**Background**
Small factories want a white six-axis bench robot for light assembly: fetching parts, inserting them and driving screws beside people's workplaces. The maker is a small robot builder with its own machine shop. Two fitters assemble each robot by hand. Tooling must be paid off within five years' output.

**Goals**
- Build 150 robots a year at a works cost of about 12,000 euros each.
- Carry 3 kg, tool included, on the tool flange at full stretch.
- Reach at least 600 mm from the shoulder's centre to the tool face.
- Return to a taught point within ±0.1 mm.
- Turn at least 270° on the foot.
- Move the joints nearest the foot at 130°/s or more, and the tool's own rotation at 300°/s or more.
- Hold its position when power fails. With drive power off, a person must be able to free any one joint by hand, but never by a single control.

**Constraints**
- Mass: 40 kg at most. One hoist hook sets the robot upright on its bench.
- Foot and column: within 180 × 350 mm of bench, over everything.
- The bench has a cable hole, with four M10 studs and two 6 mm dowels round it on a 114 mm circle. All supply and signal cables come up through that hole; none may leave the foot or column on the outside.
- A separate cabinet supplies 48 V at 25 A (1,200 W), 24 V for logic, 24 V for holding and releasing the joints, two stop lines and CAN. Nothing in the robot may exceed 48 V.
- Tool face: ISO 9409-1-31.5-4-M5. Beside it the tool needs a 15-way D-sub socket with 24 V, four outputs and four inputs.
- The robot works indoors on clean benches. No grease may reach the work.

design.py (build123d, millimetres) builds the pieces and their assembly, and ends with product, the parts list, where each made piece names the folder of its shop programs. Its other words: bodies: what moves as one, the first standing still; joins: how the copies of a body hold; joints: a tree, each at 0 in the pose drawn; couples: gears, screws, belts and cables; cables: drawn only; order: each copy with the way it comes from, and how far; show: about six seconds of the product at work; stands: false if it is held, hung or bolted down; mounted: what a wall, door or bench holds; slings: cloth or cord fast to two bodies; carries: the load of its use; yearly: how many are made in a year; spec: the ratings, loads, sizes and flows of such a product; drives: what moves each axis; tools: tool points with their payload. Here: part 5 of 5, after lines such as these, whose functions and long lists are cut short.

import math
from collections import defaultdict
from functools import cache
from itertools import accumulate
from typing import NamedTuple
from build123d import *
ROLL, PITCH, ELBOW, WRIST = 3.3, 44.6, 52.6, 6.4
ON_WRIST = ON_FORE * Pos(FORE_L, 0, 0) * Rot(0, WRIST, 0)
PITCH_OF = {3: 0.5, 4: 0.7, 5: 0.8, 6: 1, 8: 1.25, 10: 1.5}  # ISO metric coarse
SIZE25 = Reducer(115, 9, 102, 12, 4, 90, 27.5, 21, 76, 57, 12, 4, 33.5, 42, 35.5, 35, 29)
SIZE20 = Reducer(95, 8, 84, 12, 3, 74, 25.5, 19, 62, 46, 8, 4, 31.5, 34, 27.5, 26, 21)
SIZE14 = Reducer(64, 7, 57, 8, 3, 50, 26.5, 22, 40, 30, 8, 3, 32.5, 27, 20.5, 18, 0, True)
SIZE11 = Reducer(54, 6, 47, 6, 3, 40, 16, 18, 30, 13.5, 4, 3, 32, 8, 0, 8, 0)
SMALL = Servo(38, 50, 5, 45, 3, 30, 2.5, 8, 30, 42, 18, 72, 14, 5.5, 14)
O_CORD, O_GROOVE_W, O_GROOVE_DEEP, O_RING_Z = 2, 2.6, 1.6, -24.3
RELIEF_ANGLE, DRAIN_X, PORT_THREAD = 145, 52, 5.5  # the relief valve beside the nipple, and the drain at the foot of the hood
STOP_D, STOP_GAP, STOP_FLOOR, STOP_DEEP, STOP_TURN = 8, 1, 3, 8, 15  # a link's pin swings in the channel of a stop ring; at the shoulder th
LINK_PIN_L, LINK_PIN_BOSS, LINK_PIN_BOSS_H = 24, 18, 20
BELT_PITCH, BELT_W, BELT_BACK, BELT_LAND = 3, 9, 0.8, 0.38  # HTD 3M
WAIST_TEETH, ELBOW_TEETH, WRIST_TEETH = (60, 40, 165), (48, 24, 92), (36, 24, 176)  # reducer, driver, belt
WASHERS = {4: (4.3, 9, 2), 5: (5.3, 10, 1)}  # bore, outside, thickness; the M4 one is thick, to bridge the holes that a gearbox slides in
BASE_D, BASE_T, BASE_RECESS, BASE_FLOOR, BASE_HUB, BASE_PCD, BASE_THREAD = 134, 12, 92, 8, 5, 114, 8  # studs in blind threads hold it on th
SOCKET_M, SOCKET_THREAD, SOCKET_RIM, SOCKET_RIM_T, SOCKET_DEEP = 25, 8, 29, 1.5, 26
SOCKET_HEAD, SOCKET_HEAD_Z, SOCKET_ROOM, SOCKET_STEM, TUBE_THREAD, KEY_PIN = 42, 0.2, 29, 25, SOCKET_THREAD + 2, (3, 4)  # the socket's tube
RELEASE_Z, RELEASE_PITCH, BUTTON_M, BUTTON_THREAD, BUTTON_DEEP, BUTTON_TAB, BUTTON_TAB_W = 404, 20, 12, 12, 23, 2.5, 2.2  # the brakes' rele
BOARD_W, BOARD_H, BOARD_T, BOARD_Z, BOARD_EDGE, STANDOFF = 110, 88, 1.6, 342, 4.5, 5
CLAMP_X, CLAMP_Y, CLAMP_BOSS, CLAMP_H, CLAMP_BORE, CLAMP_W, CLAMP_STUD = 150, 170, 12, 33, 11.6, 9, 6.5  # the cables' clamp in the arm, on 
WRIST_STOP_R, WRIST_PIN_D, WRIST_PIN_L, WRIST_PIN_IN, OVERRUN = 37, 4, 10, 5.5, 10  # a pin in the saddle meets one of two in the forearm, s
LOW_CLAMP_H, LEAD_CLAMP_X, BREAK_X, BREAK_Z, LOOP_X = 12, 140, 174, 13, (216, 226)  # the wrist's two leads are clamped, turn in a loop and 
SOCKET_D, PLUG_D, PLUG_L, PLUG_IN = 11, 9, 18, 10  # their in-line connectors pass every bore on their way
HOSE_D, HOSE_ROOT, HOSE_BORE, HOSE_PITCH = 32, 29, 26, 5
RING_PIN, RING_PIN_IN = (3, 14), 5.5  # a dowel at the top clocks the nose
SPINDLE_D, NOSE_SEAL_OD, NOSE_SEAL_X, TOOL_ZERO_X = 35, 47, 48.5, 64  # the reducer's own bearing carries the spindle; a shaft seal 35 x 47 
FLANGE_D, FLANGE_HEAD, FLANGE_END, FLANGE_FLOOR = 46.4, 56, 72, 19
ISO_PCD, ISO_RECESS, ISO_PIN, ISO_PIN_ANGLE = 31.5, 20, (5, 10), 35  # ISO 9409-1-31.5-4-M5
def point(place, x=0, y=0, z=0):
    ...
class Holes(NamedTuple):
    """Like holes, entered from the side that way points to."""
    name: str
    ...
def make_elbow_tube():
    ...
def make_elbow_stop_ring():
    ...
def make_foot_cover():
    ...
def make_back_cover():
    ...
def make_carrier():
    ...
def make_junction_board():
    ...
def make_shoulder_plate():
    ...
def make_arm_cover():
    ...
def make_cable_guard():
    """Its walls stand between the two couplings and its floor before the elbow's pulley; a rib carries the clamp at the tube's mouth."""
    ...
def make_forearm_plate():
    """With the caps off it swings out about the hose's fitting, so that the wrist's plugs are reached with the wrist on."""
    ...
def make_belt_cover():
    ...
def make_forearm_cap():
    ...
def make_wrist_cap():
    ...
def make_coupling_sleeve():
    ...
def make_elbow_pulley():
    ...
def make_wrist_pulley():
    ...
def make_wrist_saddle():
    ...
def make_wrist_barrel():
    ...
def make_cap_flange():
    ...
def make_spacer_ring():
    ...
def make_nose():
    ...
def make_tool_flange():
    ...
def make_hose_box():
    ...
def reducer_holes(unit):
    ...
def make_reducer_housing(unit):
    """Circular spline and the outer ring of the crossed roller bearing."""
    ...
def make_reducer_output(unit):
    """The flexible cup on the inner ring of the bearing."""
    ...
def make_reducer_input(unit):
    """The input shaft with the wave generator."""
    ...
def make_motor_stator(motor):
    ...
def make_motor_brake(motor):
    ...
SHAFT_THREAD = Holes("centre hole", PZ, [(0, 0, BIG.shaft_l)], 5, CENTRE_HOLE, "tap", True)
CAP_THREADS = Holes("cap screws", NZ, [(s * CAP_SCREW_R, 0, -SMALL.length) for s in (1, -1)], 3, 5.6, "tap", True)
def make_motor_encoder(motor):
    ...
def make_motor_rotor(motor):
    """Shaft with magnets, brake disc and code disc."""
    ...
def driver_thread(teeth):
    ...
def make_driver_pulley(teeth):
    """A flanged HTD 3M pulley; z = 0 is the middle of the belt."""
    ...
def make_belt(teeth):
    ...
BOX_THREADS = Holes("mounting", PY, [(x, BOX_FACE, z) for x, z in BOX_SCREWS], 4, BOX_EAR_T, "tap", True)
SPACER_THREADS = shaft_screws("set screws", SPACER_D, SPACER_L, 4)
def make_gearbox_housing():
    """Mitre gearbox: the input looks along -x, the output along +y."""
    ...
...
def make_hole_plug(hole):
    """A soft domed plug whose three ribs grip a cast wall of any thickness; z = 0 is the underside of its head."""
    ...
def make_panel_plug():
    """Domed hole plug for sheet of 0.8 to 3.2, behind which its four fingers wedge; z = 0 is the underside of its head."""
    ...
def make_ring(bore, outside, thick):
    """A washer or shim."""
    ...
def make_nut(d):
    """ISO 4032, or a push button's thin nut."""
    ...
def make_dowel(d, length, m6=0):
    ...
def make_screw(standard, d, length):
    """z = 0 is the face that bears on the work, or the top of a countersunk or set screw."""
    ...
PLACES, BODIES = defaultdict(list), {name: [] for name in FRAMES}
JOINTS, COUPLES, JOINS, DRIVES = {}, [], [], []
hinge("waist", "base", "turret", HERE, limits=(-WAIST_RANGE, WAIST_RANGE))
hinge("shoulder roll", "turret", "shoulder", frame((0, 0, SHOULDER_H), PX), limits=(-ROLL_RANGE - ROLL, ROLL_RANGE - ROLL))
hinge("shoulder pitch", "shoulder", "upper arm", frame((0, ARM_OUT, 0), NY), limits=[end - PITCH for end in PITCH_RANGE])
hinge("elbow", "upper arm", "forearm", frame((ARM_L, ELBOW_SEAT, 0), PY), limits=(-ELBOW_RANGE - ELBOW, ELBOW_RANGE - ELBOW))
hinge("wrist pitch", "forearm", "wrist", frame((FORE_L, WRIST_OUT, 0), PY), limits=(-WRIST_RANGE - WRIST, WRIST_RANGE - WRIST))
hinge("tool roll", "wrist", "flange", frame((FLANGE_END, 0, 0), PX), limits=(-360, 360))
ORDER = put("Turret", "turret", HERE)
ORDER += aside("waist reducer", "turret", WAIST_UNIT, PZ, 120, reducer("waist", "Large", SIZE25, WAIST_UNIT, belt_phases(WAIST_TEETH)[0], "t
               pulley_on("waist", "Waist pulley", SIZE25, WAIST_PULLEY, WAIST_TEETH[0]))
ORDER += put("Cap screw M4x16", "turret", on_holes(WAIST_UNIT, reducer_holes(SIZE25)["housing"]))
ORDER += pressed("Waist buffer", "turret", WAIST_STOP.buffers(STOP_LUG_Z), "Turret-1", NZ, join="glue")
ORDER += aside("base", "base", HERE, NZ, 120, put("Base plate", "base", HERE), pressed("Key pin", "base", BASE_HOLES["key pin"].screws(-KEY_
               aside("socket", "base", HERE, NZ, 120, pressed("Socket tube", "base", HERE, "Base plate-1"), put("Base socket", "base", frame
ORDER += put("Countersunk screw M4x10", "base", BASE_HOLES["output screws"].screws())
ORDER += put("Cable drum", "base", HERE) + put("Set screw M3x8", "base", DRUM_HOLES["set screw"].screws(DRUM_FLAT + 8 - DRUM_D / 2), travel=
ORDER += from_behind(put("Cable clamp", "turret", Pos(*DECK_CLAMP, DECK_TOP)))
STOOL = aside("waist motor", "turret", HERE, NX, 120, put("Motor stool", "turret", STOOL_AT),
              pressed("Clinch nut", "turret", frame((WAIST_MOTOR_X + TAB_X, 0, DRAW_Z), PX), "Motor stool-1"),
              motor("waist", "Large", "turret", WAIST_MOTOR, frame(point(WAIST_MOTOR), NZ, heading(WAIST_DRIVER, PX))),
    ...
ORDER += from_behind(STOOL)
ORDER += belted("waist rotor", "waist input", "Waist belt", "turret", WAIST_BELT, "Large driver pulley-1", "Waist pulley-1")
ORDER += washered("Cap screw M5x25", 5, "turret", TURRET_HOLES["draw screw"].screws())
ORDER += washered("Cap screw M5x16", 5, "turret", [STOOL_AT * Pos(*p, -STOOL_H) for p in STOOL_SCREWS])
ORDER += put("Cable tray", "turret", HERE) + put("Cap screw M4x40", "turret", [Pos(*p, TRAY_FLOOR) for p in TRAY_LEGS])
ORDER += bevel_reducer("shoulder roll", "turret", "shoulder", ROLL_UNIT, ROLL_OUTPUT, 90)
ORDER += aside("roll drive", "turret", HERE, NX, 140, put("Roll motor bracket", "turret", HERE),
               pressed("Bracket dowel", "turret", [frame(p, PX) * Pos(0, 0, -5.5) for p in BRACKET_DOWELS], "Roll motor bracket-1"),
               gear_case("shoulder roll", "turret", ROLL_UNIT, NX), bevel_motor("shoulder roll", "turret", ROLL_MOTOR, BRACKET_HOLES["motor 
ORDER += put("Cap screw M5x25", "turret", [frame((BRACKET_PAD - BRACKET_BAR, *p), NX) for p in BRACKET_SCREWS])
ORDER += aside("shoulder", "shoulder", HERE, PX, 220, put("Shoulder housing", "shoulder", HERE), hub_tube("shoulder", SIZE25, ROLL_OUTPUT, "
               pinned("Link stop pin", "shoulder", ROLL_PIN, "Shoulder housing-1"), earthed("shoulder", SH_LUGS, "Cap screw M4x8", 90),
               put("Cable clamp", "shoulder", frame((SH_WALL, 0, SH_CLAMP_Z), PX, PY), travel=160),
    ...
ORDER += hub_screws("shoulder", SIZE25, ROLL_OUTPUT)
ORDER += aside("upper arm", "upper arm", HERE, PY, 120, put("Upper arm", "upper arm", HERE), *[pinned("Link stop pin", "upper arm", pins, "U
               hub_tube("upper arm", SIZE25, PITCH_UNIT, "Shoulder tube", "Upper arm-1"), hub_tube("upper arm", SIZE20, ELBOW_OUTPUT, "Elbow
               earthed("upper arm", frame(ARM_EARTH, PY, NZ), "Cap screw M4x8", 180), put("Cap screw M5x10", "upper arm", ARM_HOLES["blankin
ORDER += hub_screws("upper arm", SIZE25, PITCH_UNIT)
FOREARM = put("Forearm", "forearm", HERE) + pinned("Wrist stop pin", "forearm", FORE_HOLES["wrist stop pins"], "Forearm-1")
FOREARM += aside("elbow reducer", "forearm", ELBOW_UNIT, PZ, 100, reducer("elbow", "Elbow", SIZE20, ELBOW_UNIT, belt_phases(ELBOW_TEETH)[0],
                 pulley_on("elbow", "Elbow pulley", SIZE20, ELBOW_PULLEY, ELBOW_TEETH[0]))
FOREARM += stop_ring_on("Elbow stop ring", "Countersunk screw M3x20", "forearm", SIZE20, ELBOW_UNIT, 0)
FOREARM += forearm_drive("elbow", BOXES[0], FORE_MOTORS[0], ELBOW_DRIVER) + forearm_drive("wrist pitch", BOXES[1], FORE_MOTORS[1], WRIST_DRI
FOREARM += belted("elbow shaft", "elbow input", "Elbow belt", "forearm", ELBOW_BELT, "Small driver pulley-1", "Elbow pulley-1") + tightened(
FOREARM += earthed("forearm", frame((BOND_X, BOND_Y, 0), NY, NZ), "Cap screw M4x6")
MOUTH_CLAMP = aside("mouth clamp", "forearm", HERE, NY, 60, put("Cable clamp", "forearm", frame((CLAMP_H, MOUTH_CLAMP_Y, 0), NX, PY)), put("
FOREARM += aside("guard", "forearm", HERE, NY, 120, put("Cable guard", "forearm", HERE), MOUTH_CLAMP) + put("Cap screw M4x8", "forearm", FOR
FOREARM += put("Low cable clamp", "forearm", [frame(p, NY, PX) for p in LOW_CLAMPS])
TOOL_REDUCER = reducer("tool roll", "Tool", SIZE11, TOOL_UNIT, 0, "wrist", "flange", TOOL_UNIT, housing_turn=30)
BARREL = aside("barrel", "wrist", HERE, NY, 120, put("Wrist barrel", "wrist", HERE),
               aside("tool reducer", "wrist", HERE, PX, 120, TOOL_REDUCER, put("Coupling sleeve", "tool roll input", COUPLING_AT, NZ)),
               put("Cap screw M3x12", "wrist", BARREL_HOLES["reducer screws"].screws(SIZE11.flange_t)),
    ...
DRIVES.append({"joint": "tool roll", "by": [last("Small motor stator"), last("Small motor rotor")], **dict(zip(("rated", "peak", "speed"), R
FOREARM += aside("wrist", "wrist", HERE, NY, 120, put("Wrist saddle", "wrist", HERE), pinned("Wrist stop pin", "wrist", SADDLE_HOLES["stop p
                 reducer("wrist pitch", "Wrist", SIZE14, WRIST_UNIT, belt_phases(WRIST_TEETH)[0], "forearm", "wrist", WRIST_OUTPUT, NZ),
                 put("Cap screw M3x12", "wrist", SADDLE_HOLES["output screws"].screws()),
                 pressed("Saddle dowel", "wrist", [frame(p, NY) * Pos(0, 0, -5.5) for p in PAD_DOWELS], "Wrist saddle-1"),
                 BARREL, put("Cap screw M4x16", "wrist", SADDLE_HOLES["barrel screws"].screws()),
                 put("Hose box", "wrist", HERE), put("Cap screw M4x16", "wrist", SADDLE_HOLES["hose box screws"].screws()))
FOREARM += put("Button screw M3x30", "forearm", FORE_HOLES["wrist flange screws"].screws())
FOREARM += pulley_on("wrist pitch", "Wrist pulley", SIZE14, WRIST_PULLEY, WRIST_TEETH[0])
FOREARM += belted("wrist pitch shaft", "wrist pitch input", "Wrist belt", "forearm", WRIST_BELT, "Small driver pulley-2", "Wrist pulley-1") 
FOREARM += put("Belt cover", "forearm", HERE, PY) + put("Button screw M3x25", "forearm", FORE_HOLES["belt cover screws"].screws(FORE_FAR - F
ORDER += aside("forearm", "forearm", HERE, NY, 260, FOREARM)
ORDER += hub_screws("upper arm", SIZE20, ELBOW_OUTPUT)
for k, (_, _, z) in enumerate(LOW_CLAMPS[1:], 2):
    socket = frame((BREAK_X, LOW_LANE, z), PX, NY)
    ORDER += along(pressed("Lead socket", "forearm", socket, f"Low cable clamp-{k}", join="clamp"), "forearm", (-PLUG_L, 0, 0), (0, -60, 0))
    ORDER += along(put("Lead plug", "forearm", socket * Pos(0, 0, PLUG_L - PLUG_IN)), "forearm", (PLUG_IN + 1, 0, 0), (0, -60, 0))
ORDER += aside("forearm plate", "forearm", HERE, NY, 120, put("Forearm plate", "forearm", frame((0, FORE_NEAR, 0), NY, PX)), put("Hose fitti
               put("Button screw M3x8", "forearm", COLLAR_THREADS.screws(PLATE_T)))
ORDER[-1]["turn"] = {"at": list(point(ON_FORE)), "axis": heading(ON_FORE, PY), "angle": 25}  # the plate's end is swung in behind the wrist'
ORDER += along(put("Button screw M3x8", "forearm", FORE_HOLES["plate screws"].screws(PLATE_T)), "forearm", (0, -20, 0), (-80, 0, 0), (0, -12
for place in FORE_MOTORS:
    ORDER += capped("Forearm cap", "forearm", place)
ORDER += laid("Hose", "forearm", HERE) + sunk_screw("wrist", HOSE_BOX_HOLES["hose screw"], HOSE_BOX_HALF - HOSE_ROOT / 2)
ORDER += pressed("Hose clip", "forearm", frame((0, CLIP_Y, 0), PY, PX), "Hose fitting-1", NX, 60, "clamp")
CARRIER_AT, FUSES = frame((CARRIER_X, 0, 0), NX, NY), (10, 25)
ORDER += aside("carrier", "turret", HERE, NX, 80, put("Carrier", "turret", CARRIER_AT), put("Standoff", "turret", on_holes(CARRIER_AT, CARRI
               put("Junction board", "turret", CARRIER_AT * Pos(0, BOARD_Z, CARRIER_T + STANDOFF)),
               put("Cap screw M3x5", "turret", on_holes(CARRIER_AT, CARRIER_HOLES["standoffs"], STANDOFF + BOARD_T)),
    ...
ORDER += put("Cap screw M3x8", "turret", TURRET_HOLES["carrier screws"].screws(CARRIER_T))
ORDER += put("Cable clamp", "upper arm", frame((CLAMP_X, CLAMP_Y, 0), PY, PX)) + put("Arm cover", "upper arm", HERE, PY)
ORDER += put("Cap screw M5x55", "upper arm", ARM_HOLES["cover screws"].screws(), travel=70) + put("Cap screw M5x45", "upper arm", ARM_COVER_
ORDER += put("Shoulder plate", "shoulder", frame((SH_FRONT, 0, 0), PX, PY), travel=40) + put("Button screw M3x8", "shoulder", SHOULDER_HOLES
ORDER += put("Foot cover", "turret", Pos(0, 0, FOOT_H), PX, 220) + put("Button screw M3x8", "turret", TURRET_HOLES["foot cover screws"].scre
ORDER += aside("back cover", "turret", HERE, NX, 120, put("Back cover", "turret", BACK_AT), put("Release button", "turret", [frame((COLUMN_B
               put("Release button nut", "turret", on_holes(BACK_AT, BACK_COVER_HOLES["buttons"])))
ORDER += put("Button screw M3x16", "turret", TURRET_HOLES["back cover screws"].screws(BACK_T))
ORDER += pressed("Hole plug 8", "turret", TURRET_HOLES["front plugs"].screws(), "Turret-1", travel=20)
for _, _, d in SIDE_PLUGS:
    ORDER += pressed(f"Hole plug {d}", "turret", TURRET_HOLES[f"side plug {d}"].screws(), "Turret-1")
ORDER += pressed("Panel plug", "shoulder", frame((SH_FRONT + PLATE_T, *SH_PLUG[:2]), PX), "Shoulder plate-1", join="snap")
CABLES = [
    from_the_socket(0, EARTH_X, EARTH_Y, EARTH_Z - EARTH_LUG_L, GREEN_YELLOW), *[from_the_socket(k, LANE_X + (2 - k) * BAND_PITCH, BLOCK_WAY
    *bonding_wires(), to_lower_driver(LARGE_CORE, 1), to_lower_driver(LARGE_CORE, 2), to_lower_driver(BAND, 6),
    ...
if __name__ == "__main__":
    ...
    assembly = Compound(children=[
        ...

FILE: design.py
        *[place * piece for piece in [make_reducer_input(SIZE20)] for place in PLACES["Elbow reducer input"]],  # Elbow reducer input
        *[place * piece for piece in [make_elbow_pulley()] for place in PLACES["Elbow pulley"]],  # Elbow pulley
        *[place * piece for piece in [make_elbow_stop_ring()] for place in PLACES["Elbow stop ring"]],  # Elbow stop ring
        *[place * piece for piece in [make_motor_stator(SMALL)] for place in PLACES["Small motor stator"]],  # Small motor stator
        *[place * piece for piece in [make_motor_brake(SMALL)] for place in PLACES["Small motor brake"]],  # Small motor brake
        *[place * piece for piece in [make_motor_encoder(SMALL)] for place in PLACES["Small motor encoder"]],  # Small motor encoder
        *[place * piece for piece in [make_motor_rotor(SMALL)] for place in PLACES["Small motor rotor"]],  # Small motor rotor
        *[place * piece for piece in [make_gearbox_housing()] for place in PLACES["Gearbox housing"]],  # Gearbox housing
        *[place * piece for piece in [make_gearbox_input()] for place in PLACES["Gearbox input"]],  # Gearbox input
        *[place * piece for piece in [make_gearbox_output()] for place in PLACES["Gearbox output"]],  # Gearbox output
        *[place * piece for piece in [make_spacer_coupling()] for place in PLACES["Spacer coupling"]],  # Spacer coupling
        *[place * piece for piece in [make_ring(*WASHERS[4])] for place in PLACES["Washer M4"]],  # Washer M4
        *[place * piece for piece in [make_driver_pulley(ELBOW_TEETH[1])] for place in PLACES["Small driver pulley"]],  # Small driver pulley
        *[place * piece for piece in [make_forearm_cap()] for place in PLACES["Forearm cap"]],  # Forearm cap
        *[place * piece for piece in [make_belt(ELBOW_TEETH)] for place in PLACES["Elbow belt"]],  # Elbow belt
        *[place * piece for piece in [make_earth_lug()] for place in PLACES["Earth lug"]],  # Earth lug
        *[place * piece for piece in [make_lock_washer()] for place in PLACES["Lock washer"]],  # Lock washer
        *[place * piece for piece in [make_forearm_plate()] for place in PLACES["Forearm plate"]],  # Forearm plate
        *[place * piece for piece in [make_hose_fitting()] for place in PLACES["Hose fitting"]],  # Hose fitting
        *[place * piece for piece in [make_reducer_housing(SIZE11)] for place in PLACES["Tool reducer housing"]],  # Tool reducer housing
        *[place * piece for piece in [make_reducer_output(SIZE11)] for place in PLACES["Tool reducer output"]],  # Tool reducer output
        *[place * piece for piece in [make_reducer_input(SIZE11)] for place in PLACES["Tool reducer input"]],  # Tool reducer input
        *[place * piece for piece in [make_wrist_barrel()] for place in PLACES["Wrist barrel"]],  # Wrist barrel
        *[place * piece for piece in [make_coupling_sleeve()] for place in PLACES["Coupling sleeve"]],  # Coupling sleeve
        *[place * piece for piece in [make_wrist_cap()] for place in PLACES["Wrist cap"]],  # Wrist cap
        *[place * piece for piece in [make_cap_flange()] for place in PLACES["Cap flange"]],  # Cap flange
        *[place * piece for piece in [make_spacer_ring()] for place in PLACES["Spacer ring"]],  # Spacer ring
        *[place * piece for piece in [make_nose()] for place in PLACES["Nose"]],  # Nose
        *[place * piece for piece in [make_lip_seal(SPINDLE_D, NOSE_SEAL_OD)] for place in PLACES["Lip seal"]],  # Lip seal
        *[place * piece for piece in [make_dowel(*RING_PIN)] for place in PLACES["Nose dowel"]],  # Nose dowel
        *[place * piece for piece in [make_tool_flange()] for place in PLACES["Tool flange"]],  # Tool flange
        *[place * piece for piece in [make_dowel(*ISO_PIN)] for place in PLACES["Tool dowel"]],  # Tool dowel
        *[place * piece for piece in [make_tool_socket()] for place in PLACES["Tool socket"]],  # Tool socket
        *[place * piece for piece in [make_standoff()] for place in PLACES["Standoff"]],  # Standoff
        *[place * piece for piece in [make_wrist_saddle()] for place in PLACES["Wrist saddle"]],  # Wrist saddle
        *[place * piece for piece in [make_reducer_housing(SIZE14)] for place in PLACES["Wrist reducer housing"]],  # Wrist reducer housing
        *[place * piece for piece in [make_reducer_output(SIZE14)] for place in PLACES["Wrist reducer output"]],  # Wrist reducer output
        *[place * piece for piece in [make_reducer_input(SIZE14)] for place in PLACES["Wrist reducer input"]],  # Wrist reducer input
        *[place * piece for piece in [make_dowel(4, 10)] for place in PLACES["Saddle dowel"]],  # Saddle dowel
        *[place * piece for piece in [make_hose_box()] for place in PLACES["Hose box"]],  # Hose box
        *[place * piece for piece in [make_wrist_pulley()] for place in PLACES["Wrist pulley"]],  # Wrist pulley
        *[place * piece for piece in [make_belt(WRIST_TEETH)] for place in PLACES["Wrist belt"]],  # Wrist belt
        *[place * piece for piece in [make_belt_cover()] for place in PLACES["Belt cover"]],  # Belt cover
        *[place * piece for piece in [make_elbow_tube()] for place in PLACES["Elbow tube"]],  # Elbow tube
        *[place * piece for piece in [make_cable_guard()] for place in PLACES["Cable guard"]],  # Cable guard
        *[place * piece for piece in [make_cable_clamp(LOW_CLAMP_H, SOCKET_D)] for place in PLACES["Low cable clamp"]],  # Low cable clamp
        *[place * piece for piece in [make_lead_socket()] for place in PLACES["Lead socket"]],  # Lead socket
        *[place * piece for piece in [make_lead_plug()] for place in PLACES["Lead plug"]],  # Lead plug
        *[place * piece for piece in [make_hose()] for place in PLACES["Hose"]],  # Hose
        *[place * piece for piece in [make_hose_clip()] for place in PLACES["Hose clip"]],  # Hose clip
        *[place * piece for piece in [make_carrier()] for place in PLACES["Carrier"]],  # Carrier
        *[place * piece for piece in [make_junction_board()] for place in PLACES["Junction board"]],  # Junction board
        *[place * piece for piece in [make_terminal_block()] for place in PLACES["Terminal block"]],  # Terminal block
        *[place * piece for piece in [make_blade_fuse()] for place in PLACES["Fuse 10 A"]],  # Fuse 10 A
        *[place * piece for piece in [make_blade_fuse()] for place in PLACES["Fuse 25 A"]],  # Fuse 25 A
        *[place * piece for piece in [make_servo_driver()] for place in PLACES["Servo driver"]],  # Servo driver
        *[place * piece for piece in [make_nut(4)] for place in PLACES["Nut M4"]],  # Nut M4
        *[place * piece for piece in [make_arm_cover()] for place in PLACES["Arm cover"]],  # Arm cover
        *[place * piece for piece in [make_shoulder_plate()] for place in PLACES["Shoulder plate"]],  # Shoulder plate
        *[place * piece for piece in [make_foot_cover()] for place in PLACES["Foot cover"]],  # Foot cover
        *[place * piece for piece in [make_back_cover()] for place in PLACES["Back cover"]],  # Back cover
        *[place * piece for piece in [make_release_button()] for place in PLACES["Release button"]],  # Release button
        *[place * piece for piece in [make_nut(BUTTON_M)] for place in PLACES["Release button nut"]],  # Release button nut
        *[place * piece for piece in [make_hole_plug(8)] for place in PLACES["Hole plug 8"]],  # Hole plug 8
        *[place * piece for piece in [make_hole_plug(10)] for place in PLACES["Hole plug 10"]],  # Hole plug 10
        *[place * piece for piece in [make_hole_plug(14)] for place in PLACES["Hole plug 14"]],  # Hole plug 14
        *[place * piece for piece in [make_panel_plug()] for place in PLACES["Panel plug"]],  # Panel plug
        *[place * piece for piece in [make_screw("ISO7380", 3, 12)] for place in PLACES["Button screw M3x12"]],  # Button screw M3x12
        *[place * piece for piece in [make_screw("ISO7380", 3, 16)] for place in PLACES["Button screw M3x16"]],  # Button screw M3x16
        *[place * piece for piece in [make_screw("ISO7380", 3, 25)] for place in PLACES["Button screw M3x25"]],  # Button screw M3x25
        *[place * piece for piece in [make_screw("ISO7380", 3, 30)] for place in PLACES["Button screw M3x30"]],  # Button screw M3x30
        *[place * piece for piece in [make_screw("ISO7380", 3, 6)] for place in PLACES["Button screw M3x6"]],  # Button screw M3x6
        *[place * piece for piece in [make_screw("ISO7380", 3, 8)] for place in PLACES["Button screw M3x8"]],  # Button screw M3x8
        *[place * piece for piece in [make_screw("ISO4762", 3, 10)] for place in PLACES["Cap screw M3x10"]],  # Cap screw M3x10
        *[place * piece for piece in [make_screw("ISO4762", 3, 12)] for place in PLACES["Cap screw M3x12"]],  # Cap screw M3x12
        *[place * piece for piece in [make_screw("ISO4762", 3, 5)] for place in PLACES["Cap screw M3x5"]],  # Cap screw M3x5
        *[place * piece for piece in [make_screw("ISO4762", 3, 8)] for place in PLACES["Cap screw M3x8"]],  # Cap screw M3x8
        *[place * piece for piece in [make_screw("ISO4762", 4, 10)] for place in PLACES["Cap screw M4x10"]],  # Cap screw M4x10
        *[place * piece for piece in [make_screw("ISO4762", 4, 12)] for place in PLACES["Cap screw M4x12"]],  # Cap screw M4x12
        *[place * piece for piece in [make_screw("ISO4762", 4, 16)] for place in PLACES["Cap screw M4x16"]],  # Cap screw M4x16
        *[place * piece for piece in [make_screw("ISO4762", 4, 40)] for place in PLACES["Cap screw M4x40"]],  # Cap screw M4x40
        *[place * piece for piece in [make_screw("ISO4762", 4, 6)] for place in PLACES["Cap screw M4x6"]],  # Cap screw M4x6
        *[place * piece for piece in [make_screw("ISO4762", 4, 8)] for place in PLACES["Cap screw M4x8"]],  # Cap screw M4x8
        *[place * piece for piece in [make_screw("ISO4762", 5, 10)] for place in PLACES["Cap screw M5x10"]],  # Cap screw M5x10
        *[place * piece for piece in [make_screw("ISO4762", 5, 12)] for place in PLACES["Cap screw M5x12"]],  # Cap screw M5x12
        *[place * piece for piece in [make_screw("ISO4762", 5, 16)] for place in PLACES["Cap screw M5x16"]],  # Cap screw M5x16
        *[place * piece for piece in [make_screw("ISO4762", 5, 25)] for place in PLACES["Cap screw M5x25"]],  # Cap screw M5x25
        *[place * piece for piece in [make_screw("ISO4762", 5, 45)] for place in PLACES["Cap screw M5x45"]],  # Cap screw M5x45
        *[place * piece for piece in [make_screw("ISO4762", 5, 55)] for place in PLACES["Cap screw M5x55"]],  # Cap screw M5x55
        *[place * piece for piece in [make_screw("ISO10642", 3, 20)] for place in PLACES["Countersunk screw M3x20"]],  # Countersunk screw M3x20
        *[place * piece for piece in [make_screw("ISO10642", 3, 8)] for place in PLACES["Countersunk screw M3x8"]],  # Countersunk screw M3x8
        *[place * piece for piece in [make_screw("ISO10642", 4, 10)] for place in PLACES["Countersunk screw M4x10"]],  # Countersunk screw M4x10
        *[place * piece for piece in [make_screw("ISO10642", 4, 20)] for place in PLACES["Countersunk screw M4x20"]],  # Countersunk screw M4x20
        *[place * piece for piece in [make_screw("ISO4026", 3, 4)] for place in PLACES["Set screw M3x4"]],  # Set screw M3x4
        *[place * piece for piece in [make_screw("ISO4026", 3, 8)] for place in PLACES["Set screw M3x8"]],  # Set screw M3x8
        *[place * piece for piece in [make_screw("ISO4026", 4, 5)] for place in PLACES["Set screw M4x5"]],  # Set screw M4x5
        *[place * piece for piece in [make_screw("ISO4026", 4, 6)] for place in PLACES["Set screw M4x6"]],  # Set screw M4x6
        *[place * piece for piece in [make_screw("ISO4026", 5, 5)] for place in PLACES["Set screw M5x5"]],  # Set screw M5x5
    ])

# ---------------------------------------------------------------- product
CREAM, CREAM_PLASTIC = "#efe9d3 paint", "#efe9d3 plastic"
CAST, BAR, SHEET, STEEL = "aluminium A356", "aluminium 6061-T6", "aluminium 5052-H32", "mild steel S235"
STANDARDS = {"Cap": "ISO4762", "Button": "ISO7380", "Countersunk": "ISO10642", "Set": "ISO4026"}


def made(name, material, finish, holes=None, *more):
    threads = [t for row in (holes or {}).values() if row.kind == "tap" for t in row.threads()] + list(more)
    return {name: {"folder": name.lower().replace(" ", "_"), "material": material, "finish": finish, **({"threads": threads} if threads else {})}}


def bought(name, what, finish, grams, *threads, **words):
    threads = [t for row in threads for t in (row.threads() if isinstance(row, Holes) and row.kind == "tap" else [row] if isinstance(row, dict) else [])]
    return {name: {"bought": what, "finish": finish, "grams": grams, **({"threads": threads} if threads else {}), **words}}


def stud(d, length, pitch=None, male=True, top=0):
    return {"male": male, "d": d, "pitch": pitch or PITCH_OF[d], "from": [0, 0, top], "to": [0, 0, top - length]}


def reducer_parts(size, what, unit, *grams):
    return {k: v for part, g in zip(("housing", "output", "input"), grams) for k, v in bought(f"{size} reducer {part}", what, "steel", g, reducer_holes(unit)[part], material="alloy steel 42CrMo4").items()}


def motor_parts(size, what, *grams):
    parts = [("stator", "black paint", BAR), ("brake", "dark grey paint", STEEL), ("encoder", "aluminium", BAR), ("rotor", "steel", "steel C45")]
    threads = {("Small", "encoder"): [CAP_THREADS], ("Large", "rotor"): [SHAFT_THREAD]}
    return {k: v for (part, finish, material), g in zip(parts, grams)
            for k, v in bought(f"{size} motor {part}", what, finish, g, *threads.get((size, part), []), material=material).items()}


MITRE_BOX = "spiral mitre gearbox 1:1, 25 mm, case-hardened gears of module 1 and 20 teeth, greased for life, 1 N m (2 peak), 5000 rpm"
CONNECTOR = "keyed push-pull in-line connector, plug 9 and socket 11 across, 12 poles, 60 V 3 A"
PUSH_BUTTON = "panel push button 12 mm, momentary, flush, one make contact, 36 V 2 A, with its nut"
PIECES = [
    made("Base plate", "structural steel S355", "zinc steel"), made("Socket tube", "free-cutting steel 11SMnPb30", "zinc steel", None, stud(SOCKET_M, TUBE_THREAD, 1, False, SOCKET_RIM_T + TUBE_THREAD)),
    *[made(name, CAST, CREAM) for name in ("Turret", "Shoulder housing", "Upper arm", "Arm cover", "Forearm", "Wrist barrel")],
    *[made(name, SHEET, CREAM) for name in ("Foot cover", "Shoulder plate", "Forearm plate", "Cap flange")],
    *[made(name, BAR, CREAM) for name in ("Back cover", "Forearm cap", "Wrist cap", "Wrist saddle", "Spacer ring", "Nose", "Hose box", "Shoulder stop ring", "Elbow stop ring")],
    made("Motor cover", "ABS V0", CREAM_PLASTIC), made("Belt cover", "PA12", CREAM), *[made(name, "PA12", "white plastic") for name in ("Cable tray", "Cable guard")],
    *[made(name, "rubber", "black rubber") for name in ("Waist buffer", "Link buffer")],
    *[made(name, BAR, "aluminium") for name in ("Roll motor bracket", "Gear case", "Cable drum", "Shoulder tube", "Elbow tube", "Waist pulley", "Elbow pulley", "Wrist pulley")],
    *[made(name, STEEL, "zinc steel") for name in ("Motor stool", "Carrier")],
    *[made(name, "steel C45", "blackened steel") for name in ("Coupling sleeve", "Tool flange")],
    *[made(name, "stainless steel 304", "stainless steel") for name in ("Gear shim", "Pinion shim")],
    made("Junction board", "FR4", "green plastic"),
    reducer_parts("Large", "hollow strain wave reducer, size 25, 100:1, with crossed roller bearing and seals", SIZE25, 1428, 420, 200),
    reducer_parts("Elbow", "hollow strain wave reducer, size 20, 80:1, with crossed roller bearing and seals", SIZE20, 880, 270, 130),
    reducer_parts("Wrist", "compact strain wave reducer, size 14, 80:1, with crossed roller bearing and seals", SIZE14, 340, 160, 70),
    reducer_parts("Tool", "compact strain wave reducer, size 11, 50:1, with crossed roller bearing and seals", SIZE11, 190, 80, 30),
    motor_parts("Large", "brushless servo motor 48 V 8 A 300 W 0.95 N m 3000 rpm (5000 at most), 60 frame, with shaft seal, 24 V brake and absolute encoder", 800, 340, 90, 300),
    motor_parts("Small", "brushless servo motor 48 V 2.8 A 100 W 0.32 N m 3000 rpm (5000 at most), 38 frame, with 24 V brake and absolute encoder", 270, 130, 40, 90),
    bought("Gearbox housing", MITRE_BOX, "aluminium", 60, BOX_THREADS), bought("Gearbox input", MITRE_BOX, "steel", 17), bought("Gearbox output", MITRE_BOX, "steel", 9),
    bought("Spacer coupling", "backlash-free double jaw coupling with spacer, 19 x 88, bores 8, end float 1 each way, 3 N m", "aluminium", 42, SPACER_THREADS),
    bought("Bevel gear", "bevel gear, module 1.5, 45 teeth, hardened, bored and drilled to order", "steel", 220, material="steel C45"),
    bought("Bevel pinion", "bevel pinion, module 1.5, 30 teeth, hardened, bore 14 with keyway", "steel", 190, material="steel C45"),
    bought("Large driver pulley", "timing pulley HTD 3M, 40 teeth, bore 14 with keyway", "aluminium", 40, driver_thread(WAIST_TEETH[1])),
    bought("Small driver pulley", "timing pulley HTD 3M, 24 teeth, bore 6", "aluminium", 12, driver_thread(ELBOW_TEETH[1])),

    *[bought(f"{name} belt", f"timing belt HTD {teeth[2] * BELT_PITCH}-3M-{BELT_W}", "black rubber", round(teeth[2] / 15), material="rubber CR") for name, teeth in (("Waist", WAIST_TEETH), ("Elbow", ELBOW_TEETH), ("Wrist", WRIST_TEETH))],
    bought("Lip seal", "shaft seal 35 x 47 x 7", "black rubber", 7, material="rubber NBR"), bought("Tube seal", "shaft seal 27 x 37 x 7", "black rubber", 5, material="rubber NBR"),
    bought("Grease nipple", "grease nipple DIN 71412 A M6", "zinc steel", 3.1, stud(6, PORT_THREAD)), bought("End washer", "washer DIN 440 R 5.5", "zinc steel", 3.6),
    bought("Relief valve", "pressure relief fitting M6 for greased housings, opens at 0.15 bar", "zinc steel", 5, stud(6, PORT_THREAD)),
    bought("Drain plug", "screw plug M6 with hexagon socket and bonded sealing ring", "zinc steel", 3, stud(6, PORT_THREAD)),
    bought("Hose", "corrugated cable hose 32 x 28 with cuffs and split insert, and the two hybrid cables in it", "#f1eee2 plastic", 120, material="TPU", tube=HOSE_D),
    bought("Lead socket", CONNECTOR, "nickel", 6, material="brass C360"), bought("Lead plug", CONNECTOR, "nickel", 5, material="brass C360"),
    bought("Hose fitting", "flanged swivel fitting for 32 corrugated hose", "#f1eee2 plastic", 32, COLLAR_THREADS, material="PA6"),
    bought("Hose clip", "retaining clip of the swivel fitting, wire 2", "stainless steel", 2, material="stainless spring steel 301", flexible=True),
    bought("Base socket", "keyed push-pull socket M25 x 1, 16 poles, 60 V 10 A", "nickel", 60, stud(SOCKET_M, SOCKET_THREAD, 1)),
    bought("Tool socket", "D-sub socket DA-15, 24 V 2 A", "dark grey plastic", 8),
    bought("Terminal block", "modular pluggable terminal block: 4 ways of 41 A for 6 mm2, two of them fuse terminals, and 8 ways of 15 A", "grey plastic", 70),
    *[bought(f"Fuse {amps} A", f"mini blade fuse ISO 8820-3, 58 V {amps} A", f"{colour} plastic", 0.5) for amps, colour in zip(FUSES, ("red", "white"))],
    bought("Release button", PUSH_BUTTON, "stainless steel", 7, stud(BUTTON_M, BUTTON_THREAD, 0.75)), bought("Release button nut", PUSH_BUTTON, "nickel", 1.4, stud(BUTTON_M, 3, 0.75, False, 3)),
    bought("Servo driver", "three-axis servo driver 48 V, 8 A (24 A peak) an axis, with a separate 24 V logic supply, overload trip, two-channel safe torque off, brake outputs, four inputs and outputs, CAN", "aluminium", 150),
    bought("Standoff", "male-female hexagon standoff M3 x 5", "brass", 1.2, stud(3, 4), stud(3, STANDOFF - 0.8, male=False, top=STANDOFF)),
    *[bought(f"Hole plug {d}", f"ribbed push-in plug for a hole of {d}, domed", CREAM_PLASTIC, round(d * d / 200, 1), material="TPE") for d in (8, 10, 14)],
    bought("Panel plug", "hole plug 13 mm, domed head 16.5, panel 0.8 to 3.2", CREAM_PLASTIC, 0.65, material="PA6", flexible=True),
    bought("Grommet", "split cable grommet 20 x 6", "black rubber", 5, material="rubber NBR"),
    bought("Cable clamp", "stand-off cable clamp for a bundle to 12, with steel stud M4", "black plastic", 4, stud(4, CLAMP_STUD), material="PA6"),
    bought("Low cable clamp", "low stand-off cable clamp for a bundle to 11, with steel stud M4", "black plastic", 3, stud(4, CLAMP_STUD), material="PA6"),
    bought("Lock washer", "toothed lock washer DIN 6798 A 4.3", "zinc steel", 0.12, material="spring steel"),
    bought("Earth lug", "ring terminal M4 for 2.5 mm2", "tin", 1, material="copper"),
    bought("Key pin", "parallel pin DIN 7, {} m6 x {}".format(*KEY_PIN), "steel", 0.2), {"Bracket dowel": {"bought": "ISO2338 5x12"}, "Saddle dowel": {"bought": "ISO2338 4x10"}},
    {f"{name} dowel": {"bought": "ISO2338 {}x{}".format(*size)} for name, size in (("Nose", RING_PIN), ("Tool", ISO_PIN))},
    bought("Link stop pin", f"hardened dowel pin {STOP_D} m6 x {LINK_PIN_L}, steel, ISO 8734", "steel", 9.4), {"Wrist stop pin": {"bought": f"ISO2338 {WRIST_PIN_D}x{WRIST_PIN_L}"}},
    {"O-ring": {"bought": f"ORING {SIZE25.body}x{O_CORD}", "material": "rubber NBR"}, "Clinch nut": {"bought": "CLINCH M5"}},
    bought("Washer M4", "hardened spacer washer 4.3 x 9 x 2", "zinc steel", 0.8), {"Washer M5": {"bought": "ISO7089 M5"}}, {f"Nut M{d}": {"bought": f"ISO4032 M{d}"} for d in (4, 5)},
    {name: {"bought": f"{STANDARDS[name.split()[0]]} {name.split()[-1]}", **({"finish": "stainless steel"} if "Button" in name else {})} for name in PLACES if " screw " in name}]

product = {
    "name": "Six-axis bench robot",
    "yearly": 150,
    "pieces": {name: entry for group in PIECES for name, entry in group.items()},
    "bodies": BODIES,
    "joins": JOINS,
    "joints": list(JOINTS.values()),
    "couples": COUPLES,
    "drives": DRIVES,
    "tools": [{"on": "Tool flange-1", "at": list(point(ON_WRIST, FLANGE_END)), "payload_kg": 3}],
    "carries": [{"on": ["Tool flange-1"], "newtons": 30}],
    "slings": [["Hose-1", "forearm", "wrist"]],  # a springy hose whose cuff swivels in the forearm's fitting; it bows, and is never taut
    # Rails. The cabinet's isolated supplies feed the base socket; nothing in the robot is above 48 V. Its 16 poles: three each for 48 V, 0 V and earth; 24 V and its return; the brakes' 24 V; two stop lines; CAN.
    #   48 V 25 A, fused at 30 A in the cabinet, first and second flat cable (4 mm2), to the 41 A ways of the terminal block, and on from there:
    #     through a 25 A fuse and 4 mm2 cores to the lower driver, 8 A (24 A peak) to each large motor; through a 10 A fuse and 2.5 mm2 cores to the upper, 2.8 A (8.4 A peak) to each small one
    #   24 V 2 A, third flat cable, fused on the junction board: 0.25 A for the logic of each driver, 0.4 A for the four outputs, the encoders' converter, the brake release, and 0.5 A for the tool, with a fuse of its own
    #   24 V 1.8 A for the brakes, third flat cable, fused on the board: 0.3 A each, switched on the low side by its driver and clamped 24 V above the rail, so that it closes at once
    #   5 V 0.5 A, from the board's converter, backed by its 3.6 V cell: the six encoders, whose serial pairs go through the board to their drivers
    # The cabinet's two-channel stop button drops both stop lines, which takes the torque off all six motors and opens the brake outputs, and it cuts the 48 V and the brakes' 24 V.
    # It leaves the other 24 V on, so that the drivers keep the tool's outputs, its inputs, CAN and the encoders alive.
    # Without drive power a brake is released from that rail by two buttons in the back cover: the upper one feeds the brakes' common, and the axis's own takes its coil to 0 V past the driver.
    # That 0 V is switched by a transistor on the board, which conducts only while the upper button is held: no single button opens a brake, even with the brakes' rail live.
    # The tool socket has 24 V, its return, four switched outputs from the lower driver and four inputs to the upper one.
    # In order: the flat earth braid to its screw and the three flat cables to the terminal block; the bonding wires on to shoulder, upper arm and forearm (the wrist is earthed by its motor's core);
    #   48 V, 0 V and the stop and CAN lines to each driver; a hybrid cable (phases, earth, brake, encoder) from its driver to the motor of the waist, shoulder roll, shoulder pitch, wrist pitch and elbow;
    #   the cables of the tool roll motor and of the tool socket up to their sockets in the forearm, the wrist's leads from their plugs there to the hose, and on from the hose;
    #   ribbons to the junction board: its supply, the logic supply and signals of each driver, the brake and encoder cores that branch off each hybrid cable at its driver, and the release buttons.
    # Those that pass a joint, and the bonding wires, are torsion-rated robot cable: ETFE cores under PTFE slip tape, for 360 degrees a metre either way.
    # The rising cables are heat-set to their service coils and loop on a former, and are drawn up from the column with their motor plugs and in-line sockets on.
    # They are clamped untwisted with each joint in the middle of its range, and lie free from clamp to clamp:
    #   shoulder roll: from the carrier through the tube and round the coil in the shoulder, to the clamp on its rear wall (the pitch motor's cable to its grommet)
    #   shoulder pitch: from there round a loop in the shoulder, through the tube and along the upper arm to the clamp on its floor
    #   elbow: from there round the coil over the elbow's hub and through the tube to the clamp at its mouth
    "cables": CABLES,
    "order": ORDER,
    "show": [{"move": {"waist": -50, "shoulder pitch": 10, "elbow": -15, "wrist pitch": 45}, "seconds": 1.2},
             {"move": {"shoulder pitch": -22, "elbow": 10, "wrist pitch": 43, "tool roll": 180}, "seconds": 1},
             {"move": {"waist": 20, "shoulder roll": -35, "shoulder pitch": 25, "elbow": -10, "wrist pitch": -20, "tool roll": 0}, "seconds": 1.5},
             {"move": {"waist": 100, "shoulder roll": -ROLL, "shoulder pitch": -22, "elbow": 10, "wrist pitch": 43, "tool roll": -180}, "seconds": 1.3},
             {"move": {"waist": 0, "shoulder roll": 0, "shoulder pitch": 0, "elbow": 0, "wrist pitch": 0, "tool roll": 0}, "seconds": 1.5}],
    "stands": False,  # it travels with the upper arm laid back level and the forearm upright, and hangs level from an eye bolt in the column's top until its studs are tight; the bolt is then taken out
    "mounted": ["Base plate-1"],
    "spec": {"grams": 35000,
             "volts": 48, "watts": 1200, "mates": [["Tool flange-1", f"PCD {ISO_PCD}"], ["Base plate-1", f"PCD {BASE_PCD}"]]},
}
